Builders of small assembly and test machines need a compact electric cylinder to push, place and clamp parts where compressed air is not wanted. They ask for a rod-type ball screw electric cylinder that lies level on the machine, holds its rod against turning, and is greased without removal. It works indoors in dry, dusty air, and must survive running into its end at full speed with 30 kg attached. It signals home and both ends of stroke at 24 V.

It takes the servo motor that customers already use: 200 V, 100 W, 3,000 rpm, 0.32 N m rated and 0.95 N m peak, 69 mm long, with a 40 mm flange, 30 mm pilot, M4 holes on a 46 mm circle and an 8 x 25 mm shaft. The rod offers an M12 x 1.25 stud, 24 mm long. The front face has four M4 threads on a 40 mm circle. The machine plate has two rows of eight holes 44 mm apart, spaced 74 mm and then 100 mm, reached from above or below.

The maker is a linear-motion firm with general machining, grinding and assembly. Its suppliers cast, forge, extrude, mould, sinter, form sheet and wire, heat-treat, coat, and sell catalogue parts.

| Need | Target or limit |
|---|---|
| Stroke, speed | 600 mm, 250 mm/s |
| Thrust | 300 N continuous, 1,000 N peak |
| Payload, level | 10 kg along the rod; 30 kg on an outside guide |
| Load hung on the bare rod | 10 kg to 200 mm stroke, 7 to 300, 4 to 400, 2 to 500, 1 to 600 |
| Dip under these loads | 1.5 mm at most |
| Misuse | 10 kg hung at full stroke, no lasting damage |
| Repeatability | ±0.02 mm |
| Size retracted, without leads | 1,050 x 65 x 60 mm |
| Mass with motor | 7 kg |
| Volume | 1,000 a year |
| Factory cost without motor | €350 |

The designer's answer:

**The hung load sets the rod**

Thrust is easy on a rod; a weight on its end is not. At full stroke the load sits 632 mm ahead of the front bush, while the carriage that holds the rod's rear has its middle only 87 mm behind it. Ten kilograms there put 98 x (1 + 632/87) = 810 N on the bush. In permitted use the worst is 10 kg at 200 mm: 98 x (1 + 232/487) = 145 N, before the rod's own weight.

The worst permitted dips, with 7 kg at 300 mm and 4 kg at 400 mm, are nearly equal. At 300 mm a 22 mm rod with a 14 mm bore bends 68.7 x 332² x 719 / (3 x 210,000 x 9,613) = 0.90 mm, and bush play adds about 0.1 mm. A 20 mm rod with the same bore reaches 1.5 mm, with nothing left for its own weight. So the rod is 22 mm.

**Motor behind, in line**

| Choice | Taken | Weighed, and why it loses |
|---|---|---|
| Motor | In line, 935 mm overall | Beside the body: 54 + 40 = 94 mm across, limit 65 |
| Lead | 5 mm | 10 mm gives 171 N of continuous thrust; 2 mm gives 100 mm/s |
| Rod guide | Ball carriage | Plain shoe: 0.1 mm of play moves the tip 0.7 mm at full reach. Keyed rod: the key spoils the wiper's round face, and the rear still needs support |
| Body | Aluminium with steel tracks | All steel: the base alone gains 2 kg and takes the estimated 5.5 kg past 7 kg |

**Screw speed over a long free end**

At 3,000 rpm a 5 mm lead gives 250 mm/s. Thrust is 0.32 x 2π x 0.85 / 0.005 = 341.8 N, taken as 341 N, and 1,015 N at peak torque.

When the rod is retracted, about 660 mm of screw stands free ahead of the nut. With a core of about 10 mm, a 12 mm screw would whip near 1,000 rpm. A sliding support on its tip, inside the rod's bore, raises that to about 4,300 rpm. A 10 mm screw, with a core near 8 mm, would come to about 3,450 rpm, and the usual limit of 80% of that lies below running speed.

The rod's push compresses the screw over 612 mm at full stroke. It would buckle at about 5.5 kN, against 1 kN.

A rolled C7 screw serves the cost aim: the brief asks for repeatability, not absolute lead accuracy. Its nut has a 26 mm square flange made to order, because a stock 40 mm flange cannot pass the 27.4 mm between the sensor slots. Two matched angular contact bearings hold the screw both ways without play. The coupling is rated at 3 N m, against 0.95.

**Two ball rows in the base walls**

One row of 3 mm balls runs on each side of the carriage, 29.5 mm apart. Peak screw torque adds only 0.95 / 0.0295 = 32 N to each row. Gothic-arch raceways carry up, down and sideways load in one row. Under the misuse load the worst ball is estimated at 170 N and 2,500 MPa, which aluminium cannot bear. Hardened tracks are therefore pressed into the base, and its lips are rolled over their bevels. Both raceways are ground after that, in one set-up, so errors of pressing and rolling are ground out.

Each loop holds 44 balls, which return through a drilled passage in the carriage. The raceways open toward their ends, so that balls take up load gradually.

**A joint that bends**

With 10 kg at full reach, the rod's rear thread neck sees 36,700 N mm / 662 mm³ = 55 MPa, and the full section at the bush 71 MPa. The neck is a round R2 groove. Ahead of it, 12 mm of the whole rod sit in the adapter's socket. The joint is tightened to 40 N m with retaining compound.

**Running past the end**

Limit switches trip 1.5 mm past the stroke, and polyurethane bumpers wait at 3.5 mm. The bumpers stand 4.5 mm proud of metal. A full-speed overrun with 30 kg is estimated to use about 2 mm of that.

**Pieces at 1,000 a year**

| Pieces | Material | Process and what it asks |
|---|---|---|
| Base, cover, coupling housing | 6063-T6 | Extruded: constant section, ends and seats machined |
| End plates, motor plate | 6061-T6 | Milled; on the rear and motor plates, bore and spigot are cut in one set-up |
| Tracks | 100Cr6 | Milled bar, hardened, ground |
| Carriage | 16MnCr5 | Milled, raceways case-hardened, ground |
| Rod | C45 | Hollow piston rod bought ground and chromed; only ends and flats are cut |
| Rod end, adapter, bearing retainer, spacers | C45 | Turned |
| Front collar | Stainless 303 | Turned |
| Tip support | Acetal | Turned |
| Return caps and guides | Acetal | Moulded: too small and curved to machine 2,000 and 4,000 times |
| Bumpers | TPU | Moulded |
| End seals; seal plates; retainer wires | NBR; 304; 301 | Die-cut; laser-cut; bent |
| Coupling cover | 5052-H32 | Laser-cut and bent |
| Magnet holder | 6061-T6 | Sawn bar, drilled |

Screw and nut, bearings, coupling, bush, wiper, switches and motor are bought.

**Leads, assembly and grease**

No cable moves. Three magnetic switches slide in a slot of the cover, and a strip holds the front one's lead. Motor and encoder leads leave on the same side.

Carriage, balls, nut, screw and rod are built as one group on the bench and slid in from the rear. The front plate is centred on the rod with the carriage forward. The rear plate is centred by the screw's journal with the carriage back. Both plates float on their dowels until they are screwed down. Coupling clamps are reached through a window under the coupling cover. With the rod retracted, a grease nipple lies behind a plug in the main cover and feeds the nut and both ball loops.

**Check**

| Target | Verdict |
|---|---|
| 600 mm, 250 mm/s | Met; speed equals the motor's rated speed, with no reserve |
| 300 / 1,000 N | 300 N not yet shown: 341 N at an assumed 85% efficiency leaves 41 N for friction in seals and bush, which has to be measured. Peak to be tested: 1,015 N leaves only 15 N; if friction takes more, the screw must be ordered with a higher proven efficiency |
| 10 kg along the rod, 30 kg guided | Met level, with the weight on an outside guide beyond the hung loads: at a friction of 0.1, 30 kg take 30 of 341 N |
| Hung loads, 1.5 mm dip | Met by calculation for a load centred at the stud's shoulder: about 1.0 mm at worst, or 1.2 mm at full stroke with the widest bush play and the rod's own weight |
| 10 kg hung at full stroke | To be tested; rod stress is low, but the tip dips about 5 mm and the preloaded adapter is nearest its fatigue limit: its thread neck must be worked out under preload, bending and notch before release |
| ±0.02 mm | To be tested; the order for screw and nut must first limit their axial play |
| 1,050 x 65 x 60 mm | Met: 935 x 57.3 x 54 mm, over stud and screw heads |
| 7 kg | Met on an estimate of 5.5 kg; to be weighed |
| Full-speed overrun | To be tested |
| Dust | To be tested; the cover has no gasket and will not stop splashes |
| Interfaces, greasing | Met; the base takes M4 from below or M3 from above |
| Switches | To be tested: the magnets pass 3 mm from the slot's floor, and farther off where the cover bows |
| €350 | Not costed; served by the rolled screw, ready-finished rod and extruded base, but open until suppliers have priced 1,000 a year |

There is no brake, so an upright load would run the screw back. This cylinder is for level mounting only.

design.py (build123d, millimetres) builds the pieces and their assembly, and ends with product, the parts list, where each made piece names the folder of its shop programs. Its other words: bodies: what moves as one, the first standing still; joins: how the copies of a body hold; joints: a tree, each at 0 in the pose drawn; flexible: thin and springy; stops: copies that meet at the end of a range; couples: gears, screws, belts and cables; cables: drawn only; order: each copy with the way it comes from, and how far; show: about six seconds of the product at work; stands: false if it is held, hung or bolted down; mounted: what a wall, door or bench holds; set: formed after fitting; yearly: how many are made in a year; spec: the ratings, loads, sizes and flows of such a product; drives: what moves each axis; tools: tool points with their payload; unit: two parts of one bought reducer or screw; tolerances: datums, sizes and fits that matter, by piece. Part 1 of 2:

FILE: design.py
"""Rod-type ball screw electric cylinder with embedded guide tracks: 54 frame, 600 stroke, 5 lead, 100 W inline servo.

The rod points to -y, the front face lies on y = 0 and the underside of the base on z = 0.
Prismatic pieces stand as in the product, with their front face on y = 0; round pieces are built about z.
"""

import math

from build123d import *


# ---- Ratings
STROKE = 600
OVERTRAVEL = 3.5  # from each end of the stroke to its bumper
LEAD = 5
MOTOR_RPM = 3000
THRUST = 341  # N, from 0.32 N m at 85 % efficiency
PEAK_THRUST = 1000
PAYLOAD, GUIDED_PAYLOAD = 10, 30  # kg over the whole stroke: along the rod, and level with its weight on an outside guide
SIDE_LOADS = [(200, PAYLOAD), (300, 7), (400, 4), (500, 2), (STROKE, 1)]  # stroke, and kg hung on the unguided rod: it sinks about 1 mm at most, and the bush bears under 200 N

# ---- Frame
WIDTH = 54
AXIS_Z = 27
FRONT_T = 13
BASE_L = 737
REAR_T = 13
HOUSING_L = 46
MOTOR_PLATE_T = 9
REAR_Y = FRONT_T + BASE_L
HOUSING_Y = REAR_Y + REAR_T
MOTOR_PLATE_Y = HOUSING_Y + HOUSING_L
MOTOR_Y = MOTOR_PLATE_Y + MOTOR_PLATE_T
EDGE = 0.4  # edge break
LEAD_IN = 0.5  # chamfer on seats and spigots
SLIP = 0.03  # taken off a spigot that goes in by hand

# ---- Screws and pins
PITCH = {2: 0.4, 2.5: 0.45, 3: 0.5, 4: 0.7}
CLEARANCE = {2: 2.4, 3: 3.4, 4: 4.5}
CAP_HEAD = {2: (3.8, 1.5), 2.5: (4.5, 2), 3: (5.5, 2.5), 4: (7, 3)}  # ISO 4762: head diameter, key
COUNTERBORE_D, COUNTERBORE_DEPTH = 7.4, 4.2
END_SCREW_X, END_SCREW_ZS = 22.5, (5.5, 15.5)
END_SCREWS = [(s * END_SCREW_X, z) for s in (-1, 1) for z in END_SCREW_ZS]
END_THREAD = (9, 11.5)  # tapped, drilled
DOWEL_D, DOWEL_L, DOWEL_IN, DOWEL_LEAD_IN = 3, 10, 6, 0.3  # each dowel is pressed to its hole's floor
DOWELS = [(s * END_SCREW_X, sum(END_SCREW_ZS) / 2) for s in (-1, 1)]
DOWEL_HOLE = 5  # depth in the plates
DOWEL_FLOAT_D = 3.3  # the dowels clock the plates; the rod centres the front one and the screw's journal the rear one

# ---- Base
BASE_H = 20
FLOOR_Z = 5
WALL_X, WALL_STEP_X, WALL_STEP_Z = 15.5, 16.5, 15.5  # inside of the channel
SIDE_RECESS, SIDE_RECESS_ZS = 0.7, (4.7, 14.8)
SOLE_RELIEF_W, SOLE_RELIEF = 24, 0.6
PROFILE_R = 0.3
MOUNT_X, MOUNT_PITCH = 22, 100
MOUNT_YS = [41] + [115 + MOUNT_PITCH * k for k in range(7)]
MOUNT_THREAD = 10  # M4 from below
PIN_YS, PIN_DEPTH = (165, 665), 5  # 3 H7 datum holes in the underside

# ---- Ball guide
BALL_D, BALLS_A_LOOP = 3, 44  # the balls are picked by grade for a light preload
ROW_X, ROW_Z = 14.75, 10
ARCH_R, CONTACT = 0.52 * BALL_D, 50  # gothic arch: the radius of its flanks, and where the ball touches them, in degrees from its root
ARCH_X, ARCH_Z = [(ARCH_R - BALL_D / 2) * f(math.radians(CONTACT)) for f in (math.cos, math.sin)]  # from the ball's centre to a flank's
RACE_RELIEF_W, TRACK_RELIEF, SKATE_RELIEF = 1.5, 2.8, 2  # the wheel's run-out; in the track also the way of scoop and retainer wire
SKATE_ENTRY, TRACK_ENTRY = (0.3, 3), (0.6, 4)  # the raceways open toward their ends: by how much, and over what length
TURN_R = 3
TURN_X, RETURN_X = ROW_X - TURN_R, ROW_X - 2 * TURN_R
RETURN_D = 3.3
TRACK_X, TRACK_T, TRACK_H = 15, 4, 8
TRACK_PRESS, TRACK_END_GAP = 0.04, 0.5
TRACK_BEVEL = 1.3  # the base's lips are rolled over these bevels
LIP = TRACK_X + TRACK_BEVEL - WALL_X
TRACK_L = BASE_L - 2 * TRACK_END_GAP
CAP_T, CAP_H, CAP_R, CAP_DRAFT = 6.5, 7.4, 0.6, 3
CHEEK_D, CHEEK_START = 2.7, 2.6  # the cap reaches into the track's raceway
SCOOP_W, SCOOP_X, SCOOP_ZS = 1.2, 16.75, (0.6, 3.6)  # and its scoop on into the relief, so that the tip lies behind the balls
WIRE_D, WIRE_X, WIRE_R = 0.6, 16.65, 1.2
WIRE_OUT_X, WIRE_RAMP, WIRE_END_X = SCOOP_X + WIRE_D / 2, 3, 11.5  # at each end the wire steps out behind the scoop
CAP_SCREW_X = 4
PEG_D, PEG_L, PEGS = 1.6, 2, [(-6.4, 2.5), (6.4, 2.5)]  # they line the turns up with the return passages
GUIDE_D, GUIDE_L = 2 * TURN_R - RETURN_D, 5.2
GUIDE_PEG_D, GUIDE_PEG_UP = 1.2, 1.9
GUIDE_PEGS = [(side * TURN_X, s * GUIDE_PEG_UP) for side in (-1, 1) for s in (-1, 1)]
PEG_PRESS, PEG_LEAD_IN = 0.1, 0.3  # the pegs keep guides and caps on the carriage until the screws are in
GATE_NOTCH_W, GATE_NOTCH_H = 1.6, 0.9  # room for the stub of a guide's gate, at either end
SEAL_T, SEAL_PLATE_T = 1, 0.8
POST_D, POST_H = 4.4, 0.8  # the seal plate seats on the cap's posts, and squeezes the seal by a fifth
SEAL_HOLE_D, SEAL_GRIP = POST_D + 0.2, 0.2  # the lips press this far into the track's flanks
SEAL_PLATE = (28, 7, 1)  # length, height, corner radius

# ---- Cover
COVER_W, COVER_TOP, COVER_ROOF = 38, 52, 2
COVER_RECESS, COVER_RECESS_Z, COVER_WALL = 0.7, 34.5, 1.5
COVER_FACE_X = COVER_W / 2 - COVER_RECESS
COVER_INNER_X = COVER_FACE_X - COVER_WALL
COVER_R = 1
SLOT_Z, SLOT_MOUTH = 43, 5
SLOT_W, SLOT_DEPTH, SLOT_LIP, SLOT_WALL = 6.5, 4, 1, 1.3  # inside of the sensor slot
SLOT_FLOOR_X = COVER_W / 2 - SLOT_DEPTH
COVER_SCREW_IN, COVER_HOLE_D = 5, 3.6  # from each end plate
COVER_END_GAP = 0.2  # the body breathes here as the rod moves
COVER_L = BASE_L - 2 * COVER_END_GAP
LABEL_Y, LABEL_L, LABEL_H, LABEL_R, LABEL_T = 27, 44, 14, 0.5, 0.2
PORT_D = 8  # grease port

# ---- End plates
FRONT_Z0, FRONT_LEDGE_Z = 0.5, 20.5
FRONT_R, FRONT_NOOK_R = 1, 2
FACE_PCD, FACE_THREAD = 40, (8, 10.5)  # four M4 for the user's flange
BOSS_L, BOSS_W = 10, 33.5  # carries the cover
FRONT_BOSS_H, FRONT_BOSS_R = 32, 13
REAR_BOSS_H, REAR_BOSS_R = 26, 10  # return cap and seal pass under it as the bumper gives
BUMPER_T, BUMPER_SUNK, BUMPER_PLAY = 6, 1.5, 0.2  # 30 kg at full speed and rated thrust press it in by under 2 of the 4.5 that stand out
FRONT_BUMPER, REAR_BUMPER = (23.5, 29), (14, 22)  # bore, outside
PLATE_Z0, PLATE_TOP, PLATE_TOP_R, PLATE_FOOT_R = 1, 54, 3, 2
SPIGOT_D, SPIGOT_BORE, SPIGOT_L = 40, 35, 2
TIES = [(-21, 48), (21, 48), (-11, 6), (11, 6)]  # M4 through motor plate and housing
TIE_SUNK, TIE_THREAD = 6.5, (8, 10.5)
SCREW_WAY_D = 13.5

# ---- Front collar
COLLAR_D, COLLAR_OUT, COLLAR_R, COLLAR_HEAD, COLLAR_GAP = 29, 1.5, 1, 3, 0.3
COLLAR_SEAT_D, COLLAR_DEPTH, COLLAR_PRESS = 28, 15, 0.06
COLLAR_MOUTH_D, COLLAR_LIP = 24, 1
ROD_WAY_D = 23
WIPER_D, WIPER_T, WIPER_GRIP = 26, 2.5, 0.2  # its lip presses on the rod
BUSH_D, BUSH_L, BUSH_BORE = 25, 12, 22.04  # its bore is 22.00 to 22.07 once it is pressed in

# ---- Rod
ROD_D, ROD_PLAY, ROD_L, ROD_OUT = 22, 0.03, 670, 9  # hollow piston rod 22 f7 x 4, bought ground and hard chromed
ROD_BORE = 14
FINE = 1  # pitch of the rod's, adapter's and lock nut's threads
RELIEF_L, RELIEF = 2.5, 1.5  # thread relief: length, and depth on the diameter
NECK_R, NECK_L = 2, 3  # the reliefs that the rod's bending passes through are round grooves
THREAD_LEAD_IN = 0.7
TAIL_L = 15  # M22 x 1, on the rod's full diameter
NOSE_D, NOSE_L = 18, 20.5  # thread of the rod end and of the adapter
NOSE_THREAD = (22, 26)  # tapped, bored
END_COLLAR_D, END_COLLAR_L = 21.8, 4.5  # under the rod's size, so that the bush slides on over it
SQUARE, SQUARE_L, SQUARE_BLANK_D = 14, 10, 19  # the square's corners are turned off
STUD_D, STUD_PITCH, STUD_L, STUD_NECK = 12, 1.25, 24, 10
ADAPTER_D, ADAPTER_L, ADAPTER_FLOOR = 30, 35, 5  # its face covers the whole front bumper
ADAPTER_NECK_D, ADAPTER_NECK_L = 26, 12  # passes over the return cap
ADAPTER_SOCKET = ADAPTER_L - ADAPTER_FLOOR - TAIL_L - NECK_L  # 22 H7, round the whole rod ahead of its neck
ADAPTER_FLATS, ADAPTER_FLAT_ZS = 27, (15, 27)  # the spanner swings ahead of the return cap
ROD_FLATS, ROD_FLAT_L, ROD_FLAT_R = 19, 9, 1  # just ahead of the adapter, where they never reach the bush
ROD_FLAT_Z = ADAPTER_L - ADAPTER_FLOOR + 1
VENT_D, VENT_Z = 2, ADAPTER_FLOOR / 2  # lets air in and out of the rod as the screw leaves and enters it
ADAPTER_RELIEF_D, ADAPTER_RELIEF_L, ADAPTER_RELIEF_R, ADAPTER_RAMP = ROD_D + 0.3, 2, 0.8, 25  # the thread runs out in it, at the floor; the ramp is in degrees
PILOT_D, PILOT_L = 19, 3

# ---- Carriage
CARRIAGE_L, CARRIAGE_W, CARRIAGE_TOP = 60, 26, 40
CARRIAGE_BEVEL = 1.8  # on both top edges, to pass the backs of the sensor slots: the cover is held at its ends only, and may bow between them
SKATE_W, SKATE_Z0, SKATE_TOP = 29, 6, 15
CARRIAGE_Y = ROD_L - ROD_OUT + ADAPTER_FLOOR
CHAMBER_D = 13
GREASE_Y, GREASE_D = 27, 2.5
ADAPTER_THREAD, GALLERY_END = 25, 30  # the thread's core runs on behind the adapter as the grease gallery
NIPPLE_L, NIPPLE_THREAD = 3, 5.5
HOLDER_THREAD = 5.5
NUT_THREAD, CAP_THREAD = (8, 10), (5, 6.5)  # tapped, drilled
HOLDER_W, HOLDER_L, HOLDER_H, HOLDER_SCREW_Y, HOLDER_MAGNET_Y = 24, 14, 6, 4, 10
HOLDER_Y = CARRIAGE_Y + GREASE_Y - HOLDER_SCREW_Y
MAGNET_D, MAGNET_T, GLUE_GAP = 4, 2, 0.1

# ---- Ball screw and its bearings
SCREW_D, SCREW_L = 12, 700
JOURNAL_D, JOURNAL_L, LOCK_THREAD_L = 8, 21, 7.5
DRIVE_D, DRIVE_L = 6, 10.5
TIP_D, TIP_L = 6, 15
CIRCLIP_GROOVE_D, CIRCLIP_GROOVE_W, CIRCLIP_T = 5.7, 0.8, 0.7  # DIN 471 6 x 0.7
CIRCLIP_B, CIRCLIP_LUG, CIRCLIP_LUG_W, CIRCLIP_GAP, CIRCLIP_HOLE = 1.3, 2.7, 2.4, 1.5, 1.2
NUT_D, NUT_BODY_L, NUT_FLANGE, NUT_FLANGE_T, NUT_SCREW_PITCH = 22, 24, 26, 6, 20  # its g6 body is the pilot in the carriage's ground seat
NUT_SINK_D, NUT_SUNK = 6.2, 3.2  # the screws' heads lie under the face that meets the bumper
SUPPORT_D, SUPPORT_BORE, SUPPORT_L, SUPPORT_PLAY = ROD_BORE - 0.2, TIP_D + 0.1, 12, 0.2
SUPPORT_CHAMFER, FLUTE_D, FLUTES = 1, 3, 3
BEARING_D, BEARING_W = 22, 7  # 708, 8 x 22 x 7
BEARING_RELIEF_D, BEARING_RELIEF = 18, 0.5
BEARING_Y = REAR_Y - 2
SPACER_D, SPACER_BORE, SPACER_L, SPACER_EDGE = 12, 8.1, 4, 0.3
SHOULDER_Y = BEARING_Y - SPACER_L
RETAINER_D, RETAINER_T, RETAINER_BORE, RETAINER_NOSE, RETAINER_PCD = 34, 3.5, 17.5, 1.7, 28
RETAINER_THREAD = (7, 9)  # tapped, drilled
RETAINER_Y = BEARING_Y + 2 * BEARING_W + RETAINER_NOSE
LOCK_NUT_D, LOCK_NUT_FLATS, LOCK_NUT_L = 16, 14, 6
LOCK_NUT_Y = BEARING_Y + 2 * BEARING_W + SPACER_L
GRUB_D, GRUB_L, GRUB_KEY, GRUB_SOCKET = 3, 4, 1.5, 1.2  # the lock nut's set screw
PAD_D, PAD_OUT, PAD_IN = 1.4, 0.7, 0.8  # its brass tip

# ---- Coupling and its housing
HUB_D, HUB_L, SPIDER_L, CLAMP_X, CLAMP_SEAT = 20, 10, 10, 6.5, 2.5
COUPLING_Y = LOCK_NUT_Y + LOCK_NUT_L + 1
HOOD_T, HOOD_Z0, HOOD_END_GAP, HOOD_PLAY = 1.2, 2, 0.2, 0.05
HOOD_SCREW_Z = 22.5
HOOD_RELIEF, HOOD_RELIEF_Z = 0.3, 30  # room for the cover's bends, above the faces that its screws clamp
HOUSING_W, HOUSING_TOP = WIDTH - 2 * (HOOD_T + HOOD_PLAY), PLATE_TOP - HOOD_T - HOOD_RELIEF
WINDOW_W, WINDOW_L, WINDOW_R, WINDOW_FLOOR = 24, 34, 5, 42

# ---- Servo motor, 40 flange
MOTOR_W, MOTOR_FLANGE_T, MOTOR_STATOR_L, MOTOR_SHIELD_L, MOTOR_CAP_L = 40, 5, 25, 15, 24
MOTOR_NOTCH, MOTOR_SHIELD_R, MOTOR_CAP_W, MOTOR_CAP_NOTCH = 12.6, 7.5, 36, 12
MOTOR_PILOT_D, MOTOR_PCD, MOTOR_SHAFT_D, MOTOR_SHAFT_L = 30, 46, 8, 25
POWER_OUTLET, ENCODER_OUTLET, OUTLET_H = 37.5, 57, 5  # cable outlets on the far side

# ---- Sensors and plugs
SENSOR_L, SENSOR_NOSE, SENSOR_SCREW_Y = 24, 4, 14
SENSOR_TRIP, HOME = 1.5, 50  # limits trip this far past the stroke; home lies this far into it
SENSOR_REACH = 4  # a sensor switches this far before the magnet's middle; it is slid along its slot to suit
SENSOR_YS = [HOLDER_Y + HOLDER_MAGNET_Y - out for out in (STROKE + SENSOR_TRIP + SENSOR_REACH, HOME, -SENSOR_TRIP - SENSOR_REACH)]
STRIP_Y, STRIP_L, STRIP_WALL, STRIP_BARB = 120, 470, 0.7, 0.4  # keeps the front sensor's lead in the slot
SENSOR_PLUG_D, POWER_PLUG_W, ENCODER_PLUG_W = 10, 10, 14
SENSOR_PLUGS = [(-36, 780), (-49, 765), (-62, 765)]
POWER_PLUG, ENCODER_PLUG = (-58, 826), (-76, 834)

UP = (Align.CENTER, Align.CENTER, Align.MIN)


def facing_front(y=0):
    """A plane across the body that looks toward the rod end; its coordinates are x and height."""
    return Plane((0, y, 0), x_dir=(1, 0, 0), z_dir=(0, -1, 0))


def facing_rear(y=0):
    """A plane across the body that looks toward the motor; its coordinates are -x and height."""
    return Plane((0, y, 0), x_dir=(-1, 0, 0), z_dir=(0, 1, 0))


def facing_side(side, x, y, z):
    """A plane on a side face: +1 is the near side, -1 the far one."""
    return Plane((side * x, y, z), x_dir=(0, side, 0), z_dir=(side, 0, 0))


def on_circle(pcd):
    """Four places on the diagonals round the rod's axis."""
    a = pcd / 2 * math.cos(math.radians(45))
    return [(sx * a, AXIS_Z + sz * a) for sx, sz in ((1, 1), (-1, 1), (-1, -1), (1, -1))]


def both_sides(half):
    """A whole outline from its right half, listed from the bottom up."""
    return half + [(-x, *rest) for x, *rest in reversed(half)]


def rounded_outline(corners):
    """A face from corners (x, y, radius), listed anticlockwise."""
    with BuildSketch() as outline:
        Polygon(*[corner[:2] for corner in corners], align=None)
        for radius in sorted({r for _, _, r in corners if r}):
            spots = [Vector(x, y) for x, y, r in corners if r == radius]
            fillet([v for v in outline.vertices() if any((Vector(v) - s).length < 1e-6 for s in spots)], radius)
    return outline.sketch


def half_section(*corners):
    """Half the section of a round piece, from corners (diameter, z) or (diameter, z, chamfer)."""
    with BuildSketch(Plane.XZ) as section:
        Polygon(*[(d / 2, z) for d, z, *_ in corners], align=None)
        for d, z, *size in corners:
            if size:
                chamfer(section.vertices().sort_by_distance((d / 2, z, 0))[0], size[0])
    return section.sketch


def tapped_hole(d, tapped, drilled):
    Hole(d / 2, tapped)
    Hole((d - PITCH[d]) / 2, drilled)


def seat(d, depth, lead_in=LEAD_IN):
    """A bore with a chamfered mouth, down from the current locations."""
    down = (Align.CENTER, Align.CENTER, Align.MAX)
    Cylinder(d / 2, depth, align=down, mode=Mode.SUBTRACT)
    if lead_in:
        Cone(d / 2, d / 2 + lead_in, lead_in, align=down, mode=Mode.SUBTRACT)


NUT_SCREWS = [(sx * NUT_SCREW_PITCH / 2, AXIS_Z + sz * NUT_SCREW_PITCH / 2) for sx, sz in ((1, 1), (-1, 1), (-1, -1), (1, -1))]
FRONT_OUTLINE = both_sides([(WIDTH / 2, FRONT_Z0, FRONT_R), (WIDTH / 2, FRONT_LEDGE_Z, FRONT_R), (COVER_W / 2, FRONT_LEDGE_Z, FRONT_NOOK_R), (COVER_W / 2, COVER_TOP, FRONT_R)])
PLATE_OUTLINE = both_sides([(WIDTH / 2, PLATE_Z0, PLATE_FOOT_R), (WIDTH / 2, PLATE_TOP, PLATE_TOP_R)])
HOUSING_OUTLINE = both_sides([
    (HOUSING_W / 2, PLATE_Z0, PLATE_FOOT_R), (HOUSING_W / 2, HOOD_RELIEF_Z, 0),
    (HOUSING_W / 2 - HOOD_RELIEF, HOOD_RELIEF_Z + 1, 0), (HOUSING_W / 2 - HOOD_RELIEF, HOUSING_TOP, PLATE_FOOT_R),
])
FRONT_BOSS, REAR_BOSS = [both_sides([(BOSS_W / 2, AXIS_Z - h / 2, r), (BOSS_W / 2, AXIS_Z + h / 2, r)]) for h, r in ((FRONT_BOSS_H, FRONT_BOSS_R), (REAR_BOSS_H, REAR_BOSS_R))]


# ---------------------------------------------------------------- frame


def base_outline(rolled=True, stock=0):
    """The base's section. Until the tracks are in, its lips stand straight; with stock on sole and seats it is the extrusion."""
    r, w, low, high = PROFILE_R, WIDTH / 2, *SIDE_RECESS_ZS
    back, under, over = TRACK_X + TRACK_T - stock, ROW_Z - TRACK_H / 2 + stock, ROW_Z + TRACK_H / 2 - stock
    if rolled:
        lips = [(WALL_X, over - LIP, 0), (WALL_X + LIP, over, 0)], [(WALL_X + LIP, under, 0), (WALL_X, under + LIP, 0), (WALL_X, FLOOR_Z, r)]
    else:
        bead = WALL_X - LIP**2 / 2
        lips = [(WALL_X, over + 1 + stock, 0), (bead, over + 1 + stock, 0), (bead, over, 0)], [(bead, under, 0), (bead, FLOOR_Z, r)]
    return both_sides([
        (SOLE_RELIEF_W / 2, SOLE_RELIEF, r), (SOLE_RELIEF_W / 2, -stock, 0), (w, -stock, 0),
        (w, low, r), (w - SIDE_RECESS, low, r), (w - SIDE_RECESS, high, r), (w, high, r), (w, BASE_H, 2 * r),
        (WALL_STEP_X, BASE_H, r), (WALL_STEP_X, WALL_STEP_Z, r), (WALL_X, WALL_STEP_Z, r),
        *lips[0], (back, over, 0), (back, under, 0), *lips[1],
    ])


def make_base(rolled=True):
    with BuildPart() as base:
        extrude(facing_front() * rounded_outline(base_outline(rolled)), amount=BASE_L, dir=(0, 1, 0))
        with Locations(*[(s * MOUNT_X, y, 0) for s in (-1, 1) for y in MOUNT_YS]):
            tapped_hole(4, MOUNT_THREAD, BASE_H + 1)
        with Locations(*[(MOUNT_X, y, 0) for y in PIN_YS]):
            Hole(DOWEL_D / 2, PIN_DEPTH)
        with Locations(facing_front(), facing_rear(BASE_L)):
            with Locations(*END_SCREWS):
                tapped_hole(4, *END_THREAD)
            with Locations(*DOWELS):
                seat(DOWEL_D, DOWEL_IN, DOWEL_LEAD_IN)
    return base.part


def raceway(root, relief):
    """The gothic arch and its relief about a ball's centre; root is the way along x that they point."""
    with BuildSketch() as groove:
        with Locations((-root * ARCH_X, -ARCH_Z)):
            Circle(ARCH_R)
        with Locations((-root * ARCH_X, ARCH_Z)):
            Circle(ARCH_R, mode=Mode.INTERSECT)
        with Locations((root * relief / 2, 0)):
            Rectangle(relief, RACE_RELIEF_W)
    return groove.sketch


def raceway_entry(opening, length):
    """Eases a raceway's end, down from the current locations; the cone runs on into the ball's room."""
    Cone(BALL_D / 2 - opening / 2, BALL_D / 2 + opening, 1.5 * length, align=(Align.CENTER, Align.CENTER, Align.MAX), mode=Mode.SUBTRACT)


def make_track():
    """Lies along y about the ball row; its back is toward +x."""
    with BuildPart() as track:
        with BuildSketch(facing_front()) as section:
            with Locations((TRACK_X - ROW_X, 0)):
                Rectangle(TRACK_T, TRACK_H + TRACK_PRESS, align=(Align.MIN, Align.CENTER))
            chamfer(section.vertices().group_by(Axis.X)[-1], EDGE)
            chamfer(section.vertices().group_by(Axis.X)[0], TRACK_BEVEL)
            add(raceway(1, TRACK_RELIEF), mode=Mode.SUBTRACT)
        extrude(amount=-TRACK_L)
        with Locations(facing_front(), facing_rear(TRACK_L)):
            raceway_entry(*TRACK_ENTRY)
    return track.part


def cover_outline():
    r, w = PROFILE_R, COVER_W / 2
    low, high, lip = SLOT_Z - SLOT_W / 2, SLOT_Z + SLOT_W / 2, w - SLOT_LIP
    back, roof = SLOT_FLOOR_X - SLOT_WALL, COVER_TOP - COVER_ROOF
    knee = low - 0.75  # the 45 degree wall under the slot starts here
    outside = [
        (COVER_INNER_X, BASE_H, r), (COVER_FACE_X, BASE_H, r), (COVER_FACE_X, COVER_RECESS_Z, r), (w, COVER_RECESS_Z, r),
        (w, SLOT_Z - SLOT_MOUTH / 2, r), (lip, SLOT_Z - SLOT_MOUTH / 2, r), (lip, low, r), (SLOT_FLOOR_X, low, r),
        (SLOT_FLOOR_X, high, r), (lip, high, r), (lip, SLOT_Z + SLOT_MOUTH / 2, r), (w, SLOT_Z + SLOT_MOUTH / 2, r), (w, COVER_TOP, COVER_R),
    ]
    inside = [(COVER_INNER_X, roof, COVER_R), (COVER_INNER_X, high + SLOT_WALL, COVER_R), (back, high + SLOT_WALL, COVER_R), (back, knee, COVER_R), (COVER_INNER_X, knee - (COVER_INNER_X - back), COVER_R)]
    return both_sides(outside) + [(-x, z, radius) for x, z, radius in reversed(inside)] + inside


COVER_SCREW_YS = (COVER_SCREW_IN, BASE_L - COVER_SCREW_IN)
PORT_Y = CARRIAGE_Y + GREASE_Y - FRONT_T


def make_cover():
    with BuildPart() as cover:
        extrude(facing_front(COVER_END_GAP) * rounded_outline(cover_outline()), amount=COVER_L, dir=(0, 1, 0))
        with Locations(*[facing_side(s, COVER_FACE_X, y, AXIS_Z) for s in (-1, 1) for y in COVER_SCREW_YS]):
            Hole(COVER_HOLE_D / 2, 2 * COVER_WALL)
        with Locations(facing_side(-1, COVER_FACE_X, PORT_Y, AXIS_Z)):
            Hole(PORT_D / 2, 2 * COVER_WALL)
    return cover.part


def make_label():
    with BuildPart() as label:
        with BuildSketch():
            RectangleRounded(LABEL_L, LABEL_H, LABEL_R)
        extrude(amount=LABEL_T)
    return label.part


def make_front_plate():
    with BuildPart() as plate:
        extrude(facing_front() * rounded_outline(FRONT_OUTLINE), amount=FRONT_T, dir=(0, 1, 0))
        chamfer(plate.faces().sort_by(Axis.Y)[0].edges(), EDGE)
        extrude(facing_front(FRONT_T) * rounded_outline(FRONT_BOSS), amount=BOSS_L, dir=(0, 1, 0))
        with Locations(facing_front()):
            with Locations((0, AXIS_Z)):
                Hole(ROD_WAY_D / 2)
                seat(COLLAR_D + 2 * COLLAR_GAP, COLLAR_HEAD + LEAD_IN, 0)
                seat(COLLAR_SEAT_D, COLLAR_DEPTH, 0)
            with Locations((0, AXIS_Z, -COLLAR_HEAD - LEAD_IN)):
                seat(COLLAR_SEAT_D, 1)
            with Locations(*on_circle(FACE_PCD)):
                tapped_hole(4, *FACE_THREAD)
            with Locations(*END_SCREWS):
                CounterBoreHole(CLEARANCE[4] / 2, COUNTERBORE_D / 2, COUNTERBORE_DEPTH)
        with Locations(facing_rear(FRONT_T)):
            with Locations(*DOWELS):
                Hole(DOWEL_FLOAT_D / 2, DOWEL_HOLE)
            with Locations((0, AXIS_Z, BOSS_L)):
                Hole((FRONT_BUMPER[1] + BUMPER_PLAY) / 2, BUMPER_SUNK)
        with Locations(*[facing_side(s, BOSS_W / 2, FRONT_T + COVER_SCREW_IN, AXIS_Z) for s in (-1, 1)]):
            Hole(3 / 2, BOSS_W / 2)
    return plate.part


def make_front_collar():
    """z = 0 is the plate's front face, and z points into the plate."""
    groove = -COLLAR_OUT + COLLAR_LIP
    seat_d, bush_z = COLLAR_SEAT_D + COLLAR_PRESS, COLLAR_DEPTH - BUSH_L
    with BuildPart() as collar:
        revolve(half_section(
            (COLLAR_MOUTH_D, -COLLAR_OUT), (COLLAR_D, -COLLAR_OUT), (COLLAR_D, COLLAR_HEAD), (seat_d, COLLAR_HEAD), (seat_d, COLLAR_DEPTH, EDGE),
            (BUSH_D, COLLAR_DEPTH, EDGE), (BUSH_D, bush_z), (ROD_WAY_D, bush_z), (ROD_WAY_D, groove + WIPER_T),
            (WIPER_D, groove + WIPER_T), (WIPER_D, groove), (COLLAR_MOUTH_D, groove),
        ))
        fillet(collar.faces().sort_by(Axis.Z)[0].outer_wire().edges(), COLLAR_R)
    return collar.part


def make_bumper(bore, outside):
    with BuildPart() as bumper:
        Cylinder(outside / 2, BUMPER_T, align=UP)
        Hole(bore / 2)
    return bumper.part


def make_front_bumper():
    return make_bumper(*FRONT_BUMPER)


def make_rear_bumper():
    return make_bumper(*REAR_BUMPER)


def make_rear_plate():
    with BuildPart() as plate:
        extrude(facing_front() * rounded_outline(PLATE_OUTLINE), amount=REAR_T, dir=(0, 1, 0))
        chamfer(plate.faces().filter_by(Axis.Y).edges(), EDGE)
        extrude(facing_front() * rounded_outline(REAR_BOSS), amount=BOSS_L, dir=(0, -1, 0))
        with Locations(facing_rear(REAR_T)):
            with Locations(*on_circle(RETAINER_PCD)):
                tapped_hole(3, *RETAINER_THREAD)
            with Locations(*TIES):
                tapped_hole(4, *TIE_THREAD)
            with Locations(*END_SCREWS):
                CounterBoreHole(CLEARANCE[4] / 2, COUNTERBORE_D / 2, COUNTERBORE_DEPTH)
            with Locations((0, AXIS_Z)):
                Hole(SCREW_WAY_D / 2)
                seat(BEARING_D, HOUSING_Y - BEARING_Y)
                seat(BEARING_RELIEF_D, HOUSING_Y - BEARING_Y + BEARING_RELIEF, 0)  # the shoulder touches the outer ring only
        with BuildSketch(facing_rear(REAR_T)):
            with Locations((0, AXIS_Z)):
                Circle((SPIGOT_D - SLIP) / 2)
                Circle(SPIGOT_BORE / 2, mode=Mode.SUBTRACT)
        extrude(amount=SPIGOT_L)
        chamfer(plate.faces().sort_by(Axis.Y)[-1].outer_wire().edges(), LEAD_IN)
        with Locations(facing_front()):
            with Locations(*DOWELS):
                Hole(DOWEL_FLOAT_D / 2, DOWEL_HOLE)
            with Locations((0, AXIS_Z, BOSS_L)):
                Hole((REAR_BUMPER[1] + BUMPER_PLAY) / 2, BUMPER_SUNK)
        with Locations(*[facing_side(s, BOSS_W / 2, -COVER_SCREW_IN, AXIS_Z) for s in (-1, 1)]):
            Hole(3 / 2, BOSS_W / 2)
    return plate.part


def make_bearing_retainer():
    """z = 0 is the flange's inner face; the nose bears on the outer ring, and the flange stays clear of the plate with the narrowest rings."""
    with BuildPart() as retainer:
        revolve(half_section(
            (RETAINER_BORE, -RETAINER_NOSE), (BEARING_D - 0.1, -RETAINER_NOSE, EDGE), (BEARING_D - 0.1, 0),
            (RETAINER_D, 0, EDGE), (RETAINER_D, RETAINER_T, EDGE), (RETAINER_BORE, RETAINER_T),
        ))
        with PolarLocations(RETAINER_PCD / 2, 4, 45):
            Hole(CLEARANCE[3] / 2)
    return retainer.part


def make_spacer():
    with BuildPart() as spacer:
        Cylinder(SPACER_D / 2, SPACER_L, align=UP)
        Hole(SPACER_BORE / 2)
        chamfer(spacer.edges().filter_by(GeomType.CIRCLE), SPACER_EDGE)
    return spacer.part


def make_coupling_housing():
    with BuildPart() as housing:
        extrude(facing_front() * rounded_outline(HOUSING_OUTLINE), amount=HOUSING_L, dir=(0, 1, 0))
        with Locations(facing_front(), facing_rear(HOUSING_L)):
            with Locations((0, AXIS_Z)):
                seat(SPIGOT_D, HOUSING_L)
        with Locations(facing_front()):
            with Locations(*TIES):
                Hole(CLEARANCE[4] / 2)
        with BuildSketch(Plane.XY.offset(WINDOW_FLOOR)):  # for the key of the coupling's clamps
            with Locations((0, HOUSING_L / 2)):
                RectangleRounded(WINDOW_W, WINDOW_L, WINDOW_R)
        extrude(amount=HOUSING_TOP - WINDOW_FLOOR, mode=Mode.SUBTRACT)
        with Locations(*[facing_side(s, HOUSING_W / 2, HOUSING_L / 2, HOOD_SCREW_Z) for s in (-1, 1)]):
            Hole(3 / 2, HOUSING_W / 2)
    return housing.part


def make_coupling_cover():
    outside = both_sides([(WIDTH / 2, HOOD_Z0, 0), (WIDTH / 2, PLATE_TOP, PLATE_TOP_R)])
    inside = both_sides([(WIDTH / 2 - HOOD_T, HOOD_Z0, 0), (WIDTH / 2 - HOOD_T, PLATE_TOP - HOOD_T, PLATE_TOP_R - HOOD_T)])
    with BuildPart() as hood:
        extrude(facing_front(HOOD_END_GAP) * rounded_outline(outside + inside[::-1]), amount=HOUSING_L - 2 * HOOD_END_GAP, dir=(0, 1, 0))
        with Locations(facing_side(1, WIDTH / 2, HOUSING_L / 2, HOOD_SCREW_Z)):
            Hole(CLEARANCE[3] / 2)
    return hood.part


def make_motor_plate():
    with BuildPart() as plate:
        extrude(facing_front() * rounded_outline(PLATE_OUTLINE), amount=MOTOR_PLATE_T, dir=(0, 1, 0))
        chamfer(plate.faces().sort_by(Axis.Y)[-1].edges(), EDGE)
        with BuildSketch(facing_front()):
            with Locations((0, AXIS_Z)):
                Circle((SPIGOT_D - SLIP) / 2)
        extrude(amount=SPIGOT_L)
        chamfer(plate.faces().sort_by(Axis.Y)[0].edges(), LEAD_IN)
        with Locations(facing_rear(MOTOR_PLATE_T)):
            with Locations((0, AXIS_Z)):
                seat(MOTOR_PILOT_D, MOTOR_PLATE_T + SPIGOT_L)  # 40 flange servo: pilot 30 H7, M4 on a 46 circle
            with Locations(*on_circle(MOTOR_PCD)):
                Hole(4 / 2)
            with Locations(*TIES):
                CounterBoreHole(CLEARANCE[4] / 2, COUNTERBORE_D / 2, TIE_SUNK)
    return plate.part


# ---------------------------------------------------------------- carriage and ball loops


def make_carriage():
    half = [(SKATE_W / 2, SKATE_Z0), (SKATE_W / 2, SKATE_TOP), (CARRIAGE_W / 2, SKATE_TOP), (CARRIAGE_W / 2, CARRIAGE_TOP)]
    with BuildPart() as carriage:
        with BuildSketch(facing_front()) as section:
            Polygon(*both_sides(half), align=None)
            chamfer(section.vertices().group_by(Axis.Y)[-1], CARRIAGE_BEVEL)
            for side in (-1, 1):
                with Locations((side * ROW_X, ROW_Z)):
                    add(raceway(-side, SKATE_RELIEF), mode=Mode.SUBTRACT)
        extrude(amount=-CARRIAGE_L)
        with Locations(facing_front()):
            with Locations((-RETURN_X, ROW_Z), (RETURN_X, ROW_Z)):
                Hole(RETURN_D / 2)
            with Locations((0, AXIS_Z)):
                Hole(CHAMBER_D / 2)
                seat(PILOT_D, PILOT_L + LEAD_IN)
                Hole(NOSE_D / 2, ADAPTER_THREAD)
                Hole((NOSE_D - FINE) / 2, GALLERY_END)
        with Locations(facing_rear(CARRIAGE_L)):
            with Locations((0, AXIS_Z)):
                seat(NUT_D, NUT_BODY_L + 1)
            with Locations(*NUT_SCREWS):
                tapped_hole(3, *NUT_THREAD)
        with Locations(facing_front(), facing_rear(CARRIAGE_L)):
            with Locations((-ROW_X, ROW_Z), (ROW_X, ROW_Z)):
                raceway_entry(*SKATE_ENTRY)
            with Locations((-CAP_SCREW_X, ROW_Z), (CAP_SCREW_X, ROW_Z)):
                tapped_hole(2, *CAP_THREAD)
            with Locations(*[(x, ROW_Z + up) for x, up in PEGS]):
                Hole(PEG_D / 2, PEG_L + 1)
            with Locations(*[(x, ROW_Z + up) for x, up in GUIDE_PEGS]):
                Hole(GUIDE_PEG_D / 2, PEG_L + 1)
        # grease fills the gallery behind the adapter, and runs on to the nut and down into both return passages; the holder's screws shut the drillings
        with Locations(facing_side(-1, CARRIAGE_W / 2, GREASE_Y, AXIS_Z)):
            Hole(3 / 2, NIPPLE_THREAD)
        with Locations(*[(s * RETURN_X, GREASE_Y, CARRIAGE_TOP) for s in (-1, 1)]):
            tapped_hole(3, HOLDER_THREAD, CARRIAGE_TOP - ROW_Z - 1)
    return carriage.part


def ball_turns():
    """The room in a return cap: two half turns, the seats of their guides, and the balls' way under scoops and cheeks."""
    with BuildPart() as room:
        for side in (-1, 1):
            with BuildSketch():
                with Locations((side * TURN_X + TURN_R, 0)):
                    Circle(RETURN_D / 2)
                    Rectangle(TURN_R, RETURN_D, align=(Align.MAX, Align.CENTER))
            revolve(axis=Axis((side * TURN_X, 0, 0), (0, -1, 0)), revolution_arc=180)
            with BuildSketch():
                with Locations((side * TURN_X, 0)):
                    Rectangle((GUIDE_D + 0.1) / 2, GUIDE_L + 0.2, align=(Align.MIN, Align.CENTER))
            revolve(axis=Axis((side * TURN_X, 0, 0), (0, -1, 0)), revolution_arc=180)
            with Locations((side * TURN_X, 0, 0)):
                Box(GATE_NOTCH_W, CAP_H + 1, GATE_NOTCH_H, align=UP)
            with Locations((side * (TRACK_X + CHEEK_D / 2), 0, 0)):
                Box(CHEEK_D, RETURN_D, SCOOP_ZS[0], align=UP)
                with GridLocations(0, SCOOP_W + CHEEK_D / 2, 1, 2):
                    Box(CHEEK_D, CHEEK_D / 2, CHEEK_START, align=UP)
    return room.part


def cap_blank():
    """The return cap's outside, with cheeks and a scoop that reach into each track."""
    with BuildPart() as blank:
        with BuildSketch():
            RectangleRounded(SKATE_W, CAP_H, CAP_R)
            SlotCenterToCenter(2 * ROW_X, CHEEK_D)
        extrude(amount=CAP_T, taper=CAP_DRAFT)
        Box(2 * SCOOP_X, SCOOP_W, SCOOP_ZS[1], align=UP)
    return blank.part


def make_return_cap():
    """z = 0 lies on the carriage's end."""
    with BuildPart() as cap:
        add(cap_blank())
        add(ball_turns(), mode=Mode.SUBTRACT)
        with Locations((-CAP_SCREW_X, 0, CAP_T), (CAP_SCREW_X, 0, CAP_T)):
            Cylinder(POST_D / 2, POST_H, align=UP)
            Hole(CLEARANCE[2] / 2)
        with Locations(*[(x, up, -PEG_L) for x, up in PEGS]):
            Cylinder((PEG_D + PEG_PRESS) / 2, PEG_L, align=UP)
        chamfer(cap.edges().group_by(Axis.Z)[0], PEG_LEAD_IN)
        with Locations((0, 0, CAP_T)):
            Hole(1.2, CAP_T - 2)  # cores the middle out
        with BuildSketch(Plane.XZ):  # seats of the retainer wires
            floor, end = CAP_T - WIRE_D, WIRE_END_X - 0.1
            Polygon((end, floor), (ROW_X + 0.5, floor), (SCOOP_X, floor - 1.35), (SCOOP_X, CAP_T), (end, CAP_T), align=None)
            mirror(about=Plane.YZ)
        extrude(amount=WIRE_D / 2 + 0.05, both=True, mode=Mode.SUBTRACT)
    return cap.part


def make_return_guide():
    """The half roll that the balls turn round; its flat is pegged to the carriage's end."""
    with BuildPart() as guide:
        with BuildSketch():
            Rectangle(GUIDE_D / 2, GUIDE_L, align=(Align.MIN, Align.CENTER))
        revolve(axis=Axis((0, 0, 0), (0, -1, 0)), revolution_arc=180)
        with Locations((0, -GUIDE_PEG_UP, -PEG_L), (0, GUIDE_PEG_UP, -PEG_L)):
            Cylinder((GUIDE_PEG_D + PEG_PRESS) / 2, PEG_L, align=UP)
        chamfer(guide.edges().group_by(Axis.Z)[0], PEG_LEAD_IN)
    return guide.part


WIRE_SPAN = CARRIAGE_L + 2 * CAP_T - WIRE_D


def make_ball_retainer():
    """Its long run lies along y through the origin; the legs point to -x."""
    leg, out = WIRE_END_X - WIRE_X, WIRE_OUT_X - WIRE_X
    half = [(0, CARRIAGE_L / 2 - WIRE_RAMP), (out, CARRIAGE_L / 2), (out, WIRE_SPAN / 2), (leg, WIRE_SPAN / 2)]
    with BuildPart() as wire:
        with BuildLine() as path:
            FilletPolyline(*[(x, -y) for x, y in reversed(half)], *half, radius=WIRE_R)
        with BuildSketch(Plane((leg, -WIRE_SPAN / 2, 0), z_dir=(1, 0, 0))):
            Circle(WIRE_D / 2)
        sweep(path=path.line)
    return wire.part


def seal_outline():
    """A lip on each side wipes both flanks of the track."""
    lip = BALL_D / 2 + SEAL_GRIP
    low = [(SKATE_W / 2, -CAP_H / 2, CAP_R), (SKATE_W / 2, -lip, 0), (ROW_X + lip, -lip, lip - 0.05)]
    return both_sides(low + [(x, -z, r) for x, z, r in reversed(low)])


def make_end_seal():
    with BuildPart() as seal:
        extrude(rounded_outline(seal_outline()), amount=SEAL_T)
        with Locations((-CAP_SCREW_X, 0), (CAP_SCREW_X, 0)):
            Hole(SEAL_HOLE_D / 2)
    return seal.part


def make_seal_plate():
    with BuildPart() as plate:
        with BuildSketch():
            RectangleRounded(*SEAL_PLATE)
            with Locations((-CAP_SCREW_X, 0), (CAP_SCREW_X, 0)):
                Circle(CLEARANCE[2] / 2, mode=Mode.SUBTRACT)
        extrude(amount=SEAL_PLATE_T)
    return plate.part


def make_magnet_holder():
    with BuildPart() as holder:
        Box(HOLDER_W, HOLDER_L, HOLDER_H, align=(Align.CENTER, Align.MIN, Align.MIN))
        with Locations((-RETURN_X, HOLDER_SCREW_Y), (RETURN_X, HOLDER_SCREW_Y)):
            Hole(CLEARANCE[3] / 2)
        with Locations(*[facing_side(s, HOLDER_W / 2, HOLDER_MAGNET_Y, SLOT_Z - CARRIAGE_TOP) for s in (-1, 1)]):
            Hole((MAGNET_D + GLUE_GAP) / 2, MAGNET_T)
    return holder.part


# ---------------------------------------------------------------- rod


def round_neck(thread_d, z):
    """A thread's relief with no corner in it; z is its middle."""
    with Locations((0, 0, z)):
        Torus((thread_d - RELIEF) / 2 + NECK_R, NECK_R, mode=Mode.SUBTRACT)


def make_rod_adapter():
    """z = 0 lies on the carriage's front face, and z points to the rod end. The rod's end face is drawn down on the floor of the socket."""
    tail, groove, socket = -PILOT_L - NOSE_L, ADAPTER_FLOOR + ADAPTER_RELIEF_L, ADAPTER_L - ADAPTER_SOCKET
    ramp = (ADAPTER_RELIEF_D - ROD_D) / 2 / math.tan(math.radians(ADAPTER_RAMP))
    with BuildPart() as adapter:
        revolve(half_section(
            (CHAMBER_D, tail), (NOSE_D, tail, THREAD_LEAD_IN), (NOSE_D, -PILOT_L), (PILOT_D - SLIP, LEAD_IN - PILOT_L),
            (PILOT_D - SLIP, 0), (ADAPTER_NECK_D, 0, EDGE), (ADAPTER_NECK_D, ADAPTER_NECK_L), (ADAPTER_D, ADAPTER_NECK_L, EDGE), (ADAPTER_D, ADAPTER_L, EDGE),
            (ROD_D, ADAPTER_L, LEAD_IN), (ROD_D, socket), (ADAPTER_RELIEF_D, socket), (ADAPTER_RELIEF_D, socket - NECK_L), (ROD_D, socket - NECK_L),
            (ROD_D, groove + ramp), (ADAPTER_RELIEF_D, groove), (ADAPTER_RELIEF_D, ADAPTER_FLOOR), (CHAMBER_D, ADAPTER_FLOOR),
        ))
        fillet(adapter.edges().filter_by_position(Axis.Z, ADAPTER_FLOOR - EDGE, ADAPTER_FLOOR + EDGE).filter_by(GeomType.CIRCLE).sort_by(SortBy.RADIUS)[-1], ADAPTER_RELIEF_R)
        round_neck(NOSE_D, -PILOT_L - NECK_L / 2)
        with Locations(*[(0, s * (ADAPTER_FLATS / 2 + 1), ADAPTER_FLAT_ZS[0]) for s in (-1, 1)]):
            Box(ADAPTER_D, 2, ADAPTER_FLAT_ZS[1] - ADAPTER_FLAT_ZS[0], align=UP, mode=Mode.SUBTRACT)
        with Locations(Plane((0, 0, VENT_Z), z_dir=(0, 1, 0))):
            Hole(VENT_D / 2)
    return adapter.part


def make_rod():
    """z = 0 is its rear end."""
    d, neck = ROD_D - ROD_PLAY, TAIL_L + NECK_L / 2
    tapped, bored = ROD_L - NOSE_THREAD[0], ROD_L - NOSE_THREAD[1]
    with BuildPart() as rod:
        revolve(half_section(
            (ROD_BORE, 0, EDGE), (ROD_D, 0, THREAD_LEAD_IN), (ROD_D, neck), (d, neck),
            (d, ROD_L, LEAD_IN), (NOSE_D, ROD_L), (NOSE_D, tapped), (NOSE_D - FINE, tapped), (NOSE_D - FINE, bored), (ROD_BORE, bored),
        ))
        round_neck(ROD_D, neck)
        with BuildSketch(Plane.YZ):
            with Locations(*[(s * (ROD_FLATS + ROD_FLAT_L) / 2, ROD_FLAT_Z + ROD_FLAT_L / 2) for s in (-1, 1)]):
                RectangleRounded(ROD_FLAT_L, ROD_FLAT_L, ROD_FLAT_R)
        extrude(amount=ROD_D / 2, both=True, mode=Mode.SUBTRACT)
    return rod.part


def make_rod_end():
    """z = 0 lies on the rod's front end. The stud is M12 x 1.25, as on ISO 15552 cylinders of bore 40."""
    neck, top = NOSE_D - RELIEF, END_COLLAR_L + SQUARE_L
    with BuildPart() as end:
        revolve(half_section(
            (0, -NOSE_L), (NOSE_D, -NOSE_L, THREAD_LEAD_IN), (NOSE_D, -RELIEF_L), (neck, -RELIEF_L), (neck, 0), (END_COLLAR_D, 0, EDGE),
            (END_COLLAR_D, END_COLLAR_L, LEAD_IN), (SQUARE_BLANK_D, END_COLLAR_L), (SQUARE_BLANK_D, top, LEAD_IN),  # bush and wiper slide on over these chamfers
            (STUD_NECK, top), (STUD_NECK, top + RELIEF_L), (STUD_D, top + RELIEF_L), (STUD_D, top + STUD_L, THREAD_LEAD_IN), (0, top + STUD_L),
        ))
        with BuildSketch(Plane.XY.offset(END_COLLAR_L)):
            Circle(ROD_D)
            Rectangle(SQUARE, SQUARE, mode=Mode.SUBTRACT)
        extrude(amount=SQUARE_L, mode=Mode.SUBTRACT)
    return end.part


def make_tip_support():
    with BuildPart() as support:
        revolve(half_section((SUPPORT_BORE, 0, EDGE), (SUPPORT_D, 0, SUPPORT_CHAMFER), (SUPPORT_D, SUPPORT_L, SUPPORT_CHAMFER), (SUPPORT_BORE, SUPPORT_L, EDGE)))
        with PolarLocations(SUPPORT_D / 2, FLUTES):  # air passes here as the rod moves
            Hole(FLUTE_D / 2)
    return support.part


# ---------------------------------------------------------------- bought units


def make_ball_screw():
    """z = 0 is the shoulder at the fixed bearings; the drive end is above it."""
    thread, drive, tip = JOURNAL_L + LOCK_THREAD_L, JOURNAL_L + LOCK_THREAD_L + DRIVE_L, -SCREW_L - TIP_L
    groove = -SCREW_L - SUPPORT_L - SUPPORT_PLAY / 2
    with BuildPart() as screw:
        revolve(half_section(
            (0, tip), (TIP_D, tip, LEAD_IN), (TIP_D, groove - CIRCLIP_GROOVE_W), (CIRCLIP_GROOVE_D, groove - CIRCLIP_GROOVE_W), (CIRCLIP_GROOVE_D, groove), (TIP_D, groove),
            (TIP_D, -SCREW_L), (SCREW_D, -SCREW_L, LEAD_IN), (SCREW_D, 0, LEAD_IN), (JOURNAL_D, 0),
            (JOURNAL_D, JOURNAL_L - 1.5), (JOURNAL_D - RELIEF, JOURNAL_L - 1.5), (JOURNAL_D - RELIEF, JOURNAL_L), (JOURNAL_D, JOURNAL_L),
            (JOURNAL_D, thread, LEAD_IN), (DRIVE_D, thread), (DRIVE_D, drive, LEAD_IN), (0, drive),
        ))
    return screw.part

def make_ball_nut():
    """z = 0 is the flange's seating face."""
    with BuildPart() as nut:
        with BuildSketch():
            RectangleRounded(NUT_FLANGE, NUT_FLANGE, 3)
            with GridLocations(NUT_SCREW_PITCH, NUT_SCREW_PITCH, 2, 2):
                Circle(CLEARANCE[3] / 2, mode=Mode.SUBTRACT)
        extrude(amount=NUT_FLANGE_T)
        with BuildSketch(Plane.XY.offset(NUT_FLANGE_T)):
            with GridLocations(NUT_SCREW_PITCH + NUT_SINK_D, NUT_SCREW_PITCH + NUT_SINK_D, 2, 2):
                RectangleRounded(2 * NUT_SINK_D, 2 * NUT_SINK_D, NUT_SINK_D / 2)
        extrude(amount=-NUT_SUNK, mode=Mode.SUBTRACT)
        with Locations((0, 0, -NUT_BODY_L)):
            Cylinder((NUT_D - 0.02) / 2, NUT_BODY_L, align=UP)
        chamfer(nut.faces().sort_by(Axis.Z)[0].edges(), 0.8)
        Hole(SCREW_D / 2 + 0.05)
    return nut.part


def make_bearing_inner():
    with BuildPart() as ring:
        revolve(half_section((JOURNAL_D, 0, 0.3), (12.5, 0), (12.5, BEARING_W), (JOURNAL_D, BEARING_W, 0.3)))
    return ring.part


def make_bearing_outer():
    with BuildPart() as ring:
        revolve(half_section(
            (12.6, 0.6), (RETAINER_BORE, 0.6), (RETAINER_BORE, 0), (BEARING_D, 0, 0.3),
            (BEARING_D, BEARING_W, 0.3), (RETAINER_BORE, BEARING_W), (RETAINER_BORE, BEARING_W - 0.6), (12.6, BEARING_W - 0.6),
        ))
    return ring.part


def make_lock_nut():
    with BuildPart() as nut:
        revolve(half_section((JOURNAL_D, 0), (SPACER_D, 0), (SPACER_D, 0.6), (LOCK_NUT_D, 0.6), (LOCK_NUT_D, LOCK_NUT_L, EDGE), (JOURNAL_D, LOCK_NUT_L)))
        with BuildSketch():  # a socket fits between the retainer's screws
            RegularPolygon(LOCK_NUT_FLATS / 2, 6, major_radius=False, rotation=30)
        extrude(amount=LOCK_NUT_L, mode=Mode.INTERSECT)
        with Locations(Plane((0, LOCK_NUT_D / 2, LOCK_NUT_L / 2), z_dir=(0, 1, 0))):
            Hole(3 / 2, LOCK_NUT_D / 2)
    return nut.part


def coupling_jaws(start):
    """Two opposite jaws of 60 degrees."""
    with BuildSketch() as jaws:
        with PolarLocations(0, 2, start):
            Polygon((0, 0), (HUB_D, -HUB_D * math.tan(math.radians(30))), (HUB_D, HUB_D * math.tan(math.radians(30))), align=None)
        Circle(HUB_D / 2, mode=Mode.INTERSECT)
        Circle(6, mode=Mode.SUBTRACT)
    return jaws.sketch


def make_coupling_hub(bore):
    with BuildPart() as hub:
        Cylinder(HUB_D / 2, HUB_L, align=UP)
        with Locations(Plane.XY.rotated((180, 0, 0))):
            seat(bore, HUB_L, 0.3)
        Box(HUB_D, 1, HUB_L, align=(Align.MIN, Align.CENTER, Align.MIN), mode=Mode.SUBTRACT)  # the clamp's slit
        with Locations(Plane((CLAMP_X, 0, HUB_L / 2), z_dir=(0, 1, 0))):
            Hole(2.5 / 2)
            Cylinder(2.8 / 2, HUB_D, align=UP, mode=Mode.SUBTRACT)
            with Locations((0, 0, CLAMP_SEAT)):
                Cylinder(4.8 / 2, HUB_D, align=UP, mode=Mode.SUBTRACT)
        extrude(Plane.XY.offset(HUB_L) * coupling_jaws(45), amount=SPIDER_L - 1)
    return hub.part


def make_coupling_spider():
    with BuildPart() as spider:
        Cylinder(HUB_D / 2, SPIDER_L, align=UP)
        Hole(MOTOR_SHAFT_D / 2 + 0.3)
        for start in (45, 135):
            extrude(coupling_jaws(start), amount=SPIDER_L, mode=Mode.SUBTRACT)
    return spider.part


def notched_square(width, notch, radius):
    with BuildSketch() as outline:
        Rectangle(width, width)
        with GridLocations(2 * notch + width, 2 * notch + width, 2, 2):
            RectangleRounded(width, width, radius, mode=Mode.SUBTRACT)
        fillet(outline.vertices().filter_by(lambda v: max(abs(v.X), abs(v.Y)) > width / 2 - 0.01), 0.5)
    return outline.sketch


def make_motor_case():
    """z = 0 is the flange's face; +x is the far side."""
    shield = MOTOR_FLANGE_T + MOTOR_STATOR_L
    cap = shield + MOTOR_SHIELD_L
    with BuildPart() as case:
        with BuildSketch():
            RectangleRounded(MOTOR_W, MOTOR_W, 3)
        extrude(amount=MOTOR_FLANGE_T)
        extrude(Plane.XY.offset(MOTOR_FLANGE_T) * notched_square(MOTOR_W, MOTOR_NOTCH, 3.6), amount=MOTOR_STATOR_L)
        with BuildSketch(Plane.XY.offset(shield)):
            RectangleRounded(MOTOR_W, MOTOR_W, MOTOR_SHIELD_R)
        extrude(amount=MOTOR_SHIELD_L)
        extrude(Plane.XY.offset(cap) * notched_square(MOTOR_CAP_W, MOTOR_CAP_NOTCH, 3), amount=MOTOR_CAP_L)
        with Locations((0, 0, -2.5)):
            Cylinder((MOTOR_PILOT_D - 0.02) / 2, 2.5, align=UP)
        chamfer(case.faces().sort_by(Axis.Z)[0].edges(), 0.3)
        with PolarLocations(MOTOR_PCD / 2, 2, 45):  # screw holes, and the key's way through the end shield
            Hole(CLEARANCE[4] / 2)
        for z, x in ((POWER_OUTLET, MOTOR_W / 2), (ENCODER_OUTLET, MOTOR_CAP_W / 2)):  # cable outlets
            with BuildSketch(Plane((x, 0, z), x_dir=(0, 1, 0), z_dir=(1, 0, 0))):
                RectangleRounded(16, 12, 2)
            extrude(amount=MOTOR_W / 2 + OUTLET_H - x)
        with Locations((0, 0, -3)):
            Cylinder(MOTOR_SHAFT_D / 2 + 0.03, cap + 10, align=UP, mode=Mode.SUBTRACT)
        with Locations((0, 0, MOTOR_FLANGE_T + 1)):
            Cylinder(10.4, MOTOR_STATOR_L + 2, align=UP, mode=Mode.SUBTRACT)
    return case.part


def make_motor_rotor():
    back, core = MOTOR_FLANGE_T + MOTOR_STATOR_L + MOTOR_SHIELD_L + 6, MOTOR_FLANGE_T + 2
    with BuildPart() as rotor:
        revolve(half_section(
            (0, -MOTOR_SHAFT_L), (MOTOR_SHAFT_D, -MOTOR_SHAFT_L, LEAD_IN), (MOTOR_SHAFT_D, core), (20, core),
            (20, core + MOTOR_STATOR_L), (MOTOR_SHAFT_D, core + MOTOR_STATOR_L), (MOTOR_SHAFT_D, back), (0, back),
        ))
    return rotor.part


def make_rod_bush():
    with BuildPart() as bush:
        revolve(half_section((BUSH_BORE, 0, 0.3), (BUSH_D, 0, LEAD_IN), (BUSH_D, BUSH_L, LEAD_IN), (BUSH_BORE, BUSH_L, 0.3)))
    return bush.part


def make_rod_wiper():
    lip = ROD_D - ROD_PLAY - 2 * WIPER_GRIP
    with BuildPart() as wiper:
        revolve(half_section((lip, -COLLAR_LIP), (lip + 0.8, -COLLAR_LIP), (COLLAR_MOUTH_D - 0.2, 0), (WIPER_D, 0), (WIPER_D, WIPER_T), (ROD_WAY_D, WIPER_T), (ROD_WAY_D, 1), (lip, 0)))
    return wiper.part


def make_circlip():
    inner, across = CIRCLIP_GROOVE_D / 2, (CIRCLIP_GAP + CIRCLIP_LUG_W) / 2
    down = math.sqrt((inner + CIRCLIP_LUG - CIRCLIP_HOLE) ** 2 - across**2)
    with BuildPart() as ring:
        with BuildSketch():
            with Locations((0, 0.2 * CIRCLIP_B)):
                Circle(inner + 0.8 * CIRCLIP_B)
            with Locations((-across, -0.6 * inner), (across, -0.6 * inner)):
                Rectangle(CIRCLIP_LUG_W, inner + CIRCLIP_LUG, align=(Align.CENTER, Align.MAX))
            Circle(inner + CIRCLIP_LUG, mode=Mode.INTERSECT)
            Circle(inner, mode=Mode.SUBTRACT)
            Rectangle(CIRCLIP_GAP, inner + 2 * CIRCLIP_LUG, align=(Align.CENTER, Align.MAX), mode=Mode.SUBTRACT)
            with Locations((-across, -down), (across, -down)):
                Circle(CIRCLIP_HOLE / 2, mode=Mode.SUBTRACT)
        extrude(amount=CIRCLIP_T)
    return ring.part


def make_grease_nipple():
    with BuildPart() as nipple:
        with BuildSketch():
            RegularPolygon(2.5, 6, major_radius=False)
        extrude(amount=2)
        with Locations((0, 0, -NIPPLE_L)):
            Cylinder(3 / 2, NIPPLE_L, align=UP)
        with Locations((0, 0, 2)):
            CounterSinkHole(0.6, 1.8)
    return nipple.part


def make_port_plug():
    """z = 0 lies on the cover's outside."""
    with BuildPart() as plug:
        revolve(half_section((0, -COVER_WALL - 1), (PORT_D - 0.5, -COVER_WALL - 1), (PORT_D + 1, -COVER_WALL), (PORT_D, -COVER_WALL), (PORT_D, 0), (PORT_D + 3, 0), (PORT_D + 3, 0.8, 0.5), (0, 0.8)))
    return plug.part


def make_sensor():
    """z = 0 is the slot's floor, and the origin lies under the sensing point; the lead leaves toward -x."""
    along = (Align.MAX, Align.CENTER, Align.MIN)
    with BuildPart() as sensor:
        with Locations((SENSOR_NOSE, 0, 0.2)):
            Box(SENSOR_L, SLOT_W - 0.7, SLOT_DEPTH - SLOT_LIP - 0.2, align=along)
            Box(SENSOR_L, SLOT_MOUTH - 0.3, SLOT_DEPTH - 0.2, align=along)
        with Locations((-SENSOR_SCREW_Y, 0, 0)):
            Hole(2.5 / 2)
    return sensor.part


def make_slot_strip():
    """z = 0 is the slot's floor; it runs toward -x, with the lead in its hollow."""
    outer, lip = SLOT_MOUTH / 2 - 0.05, SLOT_DEPTH - SLOT_LIP
    inner = outer - STRIP_WALL
    half = [(inner, SLOT_DEPTH - STRIP_WALL), (inner, 0), (outer, 0), (outer, lip / 2), (outer + STRIP_BARB, lip), (outer, lip), (outer, SLOT_DEPTH)]
    with BuildPart() as strip:
        with BuildSketch(Plane.YZ):
            Polygon(*both_sides(half), align=None)
        extrude(amount=-STRIP_L)
    return strip.part


def make_sensor_plug():
    """M8, three pins, A-coded (IEC 61076-2-104); the lead enters at z = 0."""
    with BuildPart() as plug:
        revolve(half_section((0, 0), (5, 0), (6, 8), (9, 10), (9, 22), (SENSOR_PLUG_D, 22, EDGE), (SENSOR_PLUG_D, 29, EDGE), (8, 29), (8, 35, EDGE), (5.6, 35), (5.6, 29), (0, 29)))
        with Locations((-1.7, 0, 29), (1.7, 0, 29), (0, 1.7, 29)):
            Cylinder(0.5, 5, align=UP)
    return plug.part
